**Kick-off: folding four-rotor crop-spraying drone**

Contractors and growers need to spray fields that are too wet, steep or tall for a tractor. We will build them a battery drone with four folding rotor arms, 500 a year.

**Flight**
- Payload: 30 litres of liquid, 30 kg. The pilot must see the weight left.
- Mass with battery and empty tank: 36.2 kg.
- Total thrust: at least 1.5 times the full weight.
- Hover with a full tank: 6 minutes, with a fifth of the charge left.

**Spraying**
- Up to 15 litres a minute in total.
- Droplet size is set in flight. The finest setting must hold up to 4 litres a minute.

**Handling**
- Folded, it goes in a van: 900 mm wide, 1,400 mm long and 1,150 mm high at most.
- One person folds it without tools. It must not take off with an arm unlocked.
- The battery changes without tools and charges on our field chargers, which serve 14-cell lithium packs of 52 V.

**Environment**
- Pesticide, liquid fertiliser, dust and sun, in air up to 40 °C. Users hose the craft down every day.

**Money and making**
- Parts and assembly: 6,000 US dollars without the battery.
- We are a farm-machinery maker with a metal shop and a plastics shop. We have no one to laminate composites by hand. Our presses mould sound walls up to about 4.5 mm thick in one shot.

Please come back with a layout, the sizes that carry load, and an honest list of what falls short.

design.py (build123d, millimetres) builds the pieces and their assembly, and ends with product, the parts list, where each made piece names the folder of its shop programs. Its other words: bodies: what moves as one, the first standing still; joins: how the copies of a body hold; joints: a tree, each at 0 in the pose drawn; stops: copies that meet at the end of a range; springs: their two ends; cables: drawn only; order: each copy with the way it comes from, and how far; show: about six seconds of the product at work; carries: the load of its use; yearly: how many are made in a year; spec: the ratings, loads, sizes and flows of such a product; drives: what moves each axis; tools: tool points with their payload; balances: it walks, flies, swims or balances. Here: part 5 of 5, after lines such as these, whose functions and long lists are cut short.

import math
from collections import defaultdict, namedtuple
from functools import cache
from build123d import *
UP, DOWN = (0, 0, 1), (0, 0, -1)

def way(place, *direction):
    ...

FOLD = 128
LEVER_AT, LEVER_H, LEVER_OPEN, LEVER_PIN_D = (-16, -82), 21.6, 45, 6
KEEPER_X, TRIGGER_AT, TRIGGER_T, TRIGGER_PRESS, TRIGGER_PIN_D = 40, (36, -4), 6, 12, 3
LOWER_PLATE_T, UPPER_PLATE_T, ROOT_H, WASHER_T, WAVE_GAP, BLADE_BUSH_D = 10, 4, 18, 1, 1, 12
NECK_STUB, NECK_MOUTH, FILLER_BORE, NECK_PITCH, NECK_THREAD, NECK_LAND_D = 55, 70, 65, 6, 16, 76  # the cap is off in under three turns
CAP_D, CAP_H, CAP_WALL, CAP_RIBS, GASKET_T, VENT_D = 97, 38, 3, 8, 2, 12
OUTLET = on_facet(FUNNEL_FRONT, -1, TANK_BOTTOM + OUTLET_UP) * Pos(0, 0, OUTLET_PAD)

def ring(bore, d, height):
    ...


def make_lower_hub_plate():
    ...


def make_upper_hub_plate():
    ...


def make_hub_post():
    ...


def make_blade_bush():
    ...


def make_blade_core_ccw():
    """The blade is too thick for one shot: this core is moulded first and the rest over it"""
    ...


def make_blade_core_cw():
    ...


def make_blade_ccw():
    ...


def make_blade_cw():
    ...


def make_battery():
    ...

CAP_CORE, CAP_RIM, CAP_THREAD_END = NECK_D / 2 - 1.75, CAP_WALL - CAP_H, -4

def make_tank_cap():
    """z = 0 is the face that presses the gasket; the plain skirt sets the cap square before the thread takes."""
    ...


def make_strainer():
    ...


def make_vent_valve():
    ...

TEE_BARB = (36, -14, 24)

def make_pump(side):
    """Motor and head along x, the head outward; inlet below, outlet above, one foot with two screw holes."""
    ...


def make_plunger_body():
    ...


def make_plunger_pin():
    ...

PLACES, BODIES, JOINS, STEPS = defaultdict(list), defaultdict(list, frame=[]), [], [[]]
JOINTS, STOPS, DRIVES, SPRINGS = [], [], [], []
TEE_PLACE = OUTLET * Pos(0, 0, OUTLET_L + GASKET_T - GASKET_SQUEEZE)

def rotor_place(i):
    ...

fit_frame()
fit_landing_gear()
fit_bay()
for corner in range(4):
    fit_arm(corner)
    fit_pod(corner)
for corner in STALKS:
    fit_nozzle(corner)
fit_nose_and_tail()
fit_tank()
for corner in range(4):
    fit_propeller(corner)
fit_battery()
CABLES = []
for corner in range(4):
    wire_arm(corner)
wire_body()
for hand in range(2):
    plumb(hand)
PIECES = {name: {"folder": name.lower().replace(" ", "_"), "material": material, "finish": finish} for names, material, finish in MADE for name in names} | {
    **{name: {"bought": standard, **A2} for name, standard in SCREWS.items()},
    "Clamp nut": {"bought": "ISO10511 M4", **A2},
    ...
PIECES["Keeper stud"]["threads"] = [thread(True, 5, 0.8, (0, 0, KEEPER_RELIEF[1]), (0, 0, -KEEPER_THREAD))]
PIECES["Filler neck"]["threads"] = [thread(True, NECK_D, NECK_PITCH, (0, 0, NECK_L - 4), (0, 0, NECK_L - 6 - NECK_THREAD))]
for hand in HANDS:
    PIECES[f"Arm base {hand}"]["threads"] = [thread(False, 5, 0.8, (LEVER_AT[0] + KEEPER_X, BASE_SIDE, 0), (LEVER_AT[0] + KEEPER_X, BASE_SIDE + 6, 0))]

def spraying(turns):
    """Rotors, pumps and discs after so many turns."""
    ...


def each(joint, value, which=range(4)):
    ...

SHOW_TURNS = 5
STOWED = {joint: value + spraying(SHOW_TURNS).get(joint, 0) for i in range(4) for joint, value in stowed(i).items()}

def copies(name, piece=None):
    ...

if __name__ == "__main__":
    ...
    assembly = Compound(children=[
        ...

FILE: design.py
        *copies("Pump right", make_pump(1)),  # Pump right
        *copies("Strainer", make_strainer()),  # Strainer
        *copies("Tank cap", make_tank_cap()),  # Tank cap
        *copies("Vent valve", make_vent_valve()),  # Vent valve
        *copies("Cap gasket", ring(FILLER_BORE, 2 * CAP_CORE + 0.5, GASKET_T)),  # Cap gasket
        *copies("Lower hub plate", make_lower_hub_plate()),  # Lower hub plate
        *copies("Hub screw"),  # Hub screw
        *copies("Hub post", make_hub_post()),  # Hub post
        *copies("Blade bush", make_blade_bush()),  # Blade bush
        *copies("Blade washer", ring(BLADE_BUSH_D, 26, WASHER_T)),  # Blade washer
        *copies("Blade CCW", make_blade_ccw()),  # Blade CCW
        *copies("Blade core CCW", make_blade_core_ccw()),  # Blade core CCW
        *copies("Wave washer", ring(13, 24, WAVE_GAP)),  # Wave washer
        *copies("Upper hub plate", make_upper_hub_plate()),  # Upper hub plate
        *copies("Blade screw"),  # Blade screw
        *copies("Post screw"),  # Post screw
        *copies("Blade CW", make_blade_cw()),  # Blade CW
        *copies("Blade core CW", make_blade_core_cw()),  # Blade core CW
        *copies("Plunger body", make_plunger_body()),  # Plunger body
        *copies("Plunger pin", make_plunger_pin()),  # Plunger pin
        *copies("Battery", make_battery()),  # Battery
    ])

product = {
    "name": "Folding four-rotor crop spraying drone",
    "yearly": 500,
    "pieces": PIECES,
    "bodies": dict(BODIES),
    "joins": JOINS,
    "joints": JOINTS,
    "stops": STOPS,
    "springs": SPRINGS,
    "drives": DRIVES,
    "tools": [{"on": "Tank-1", "at": [0, -70, 600], "payload_kg": 30}],
    "balances": True,  # it flies
    "cables": CABLES,
    "order": STEPS[0],
    "carries": [{"on": ["Tank-1"], "newtons": 300}],
    "show": [{"move": spraying(SHOW_TURNS), "seconds": 3, "steady": True},
             {"move": STOWED | each("trigger", TRIGGER_PRESS), "seconds": 0.8},
             {"move": each("latch", LEVER_OPEN), "seconds": 0.4},
             {"move": each("fold", FOLD, (0, 1)), "seconds": 1.2},
             {"move": each("fold", FOLD, (2, 3)), "seconds": 1.2}],
    "spec": {"volts": 52,
             "loads": [{"on": "Motor base-1", "newtons": 308, "way": list(UP), "at": list(rotor_place(0).position)}],  # one rotor's peak thrust
             "flows": [{"of": "water", "bar": 0.1, "in": [0, -70, 330], "out": list(TEE_PLACE.position + way(OUTLET, TEE_BARB[0] - 2, *TEE_BARB[1:])), "bore": 8}],
             "grams": 36200},
}
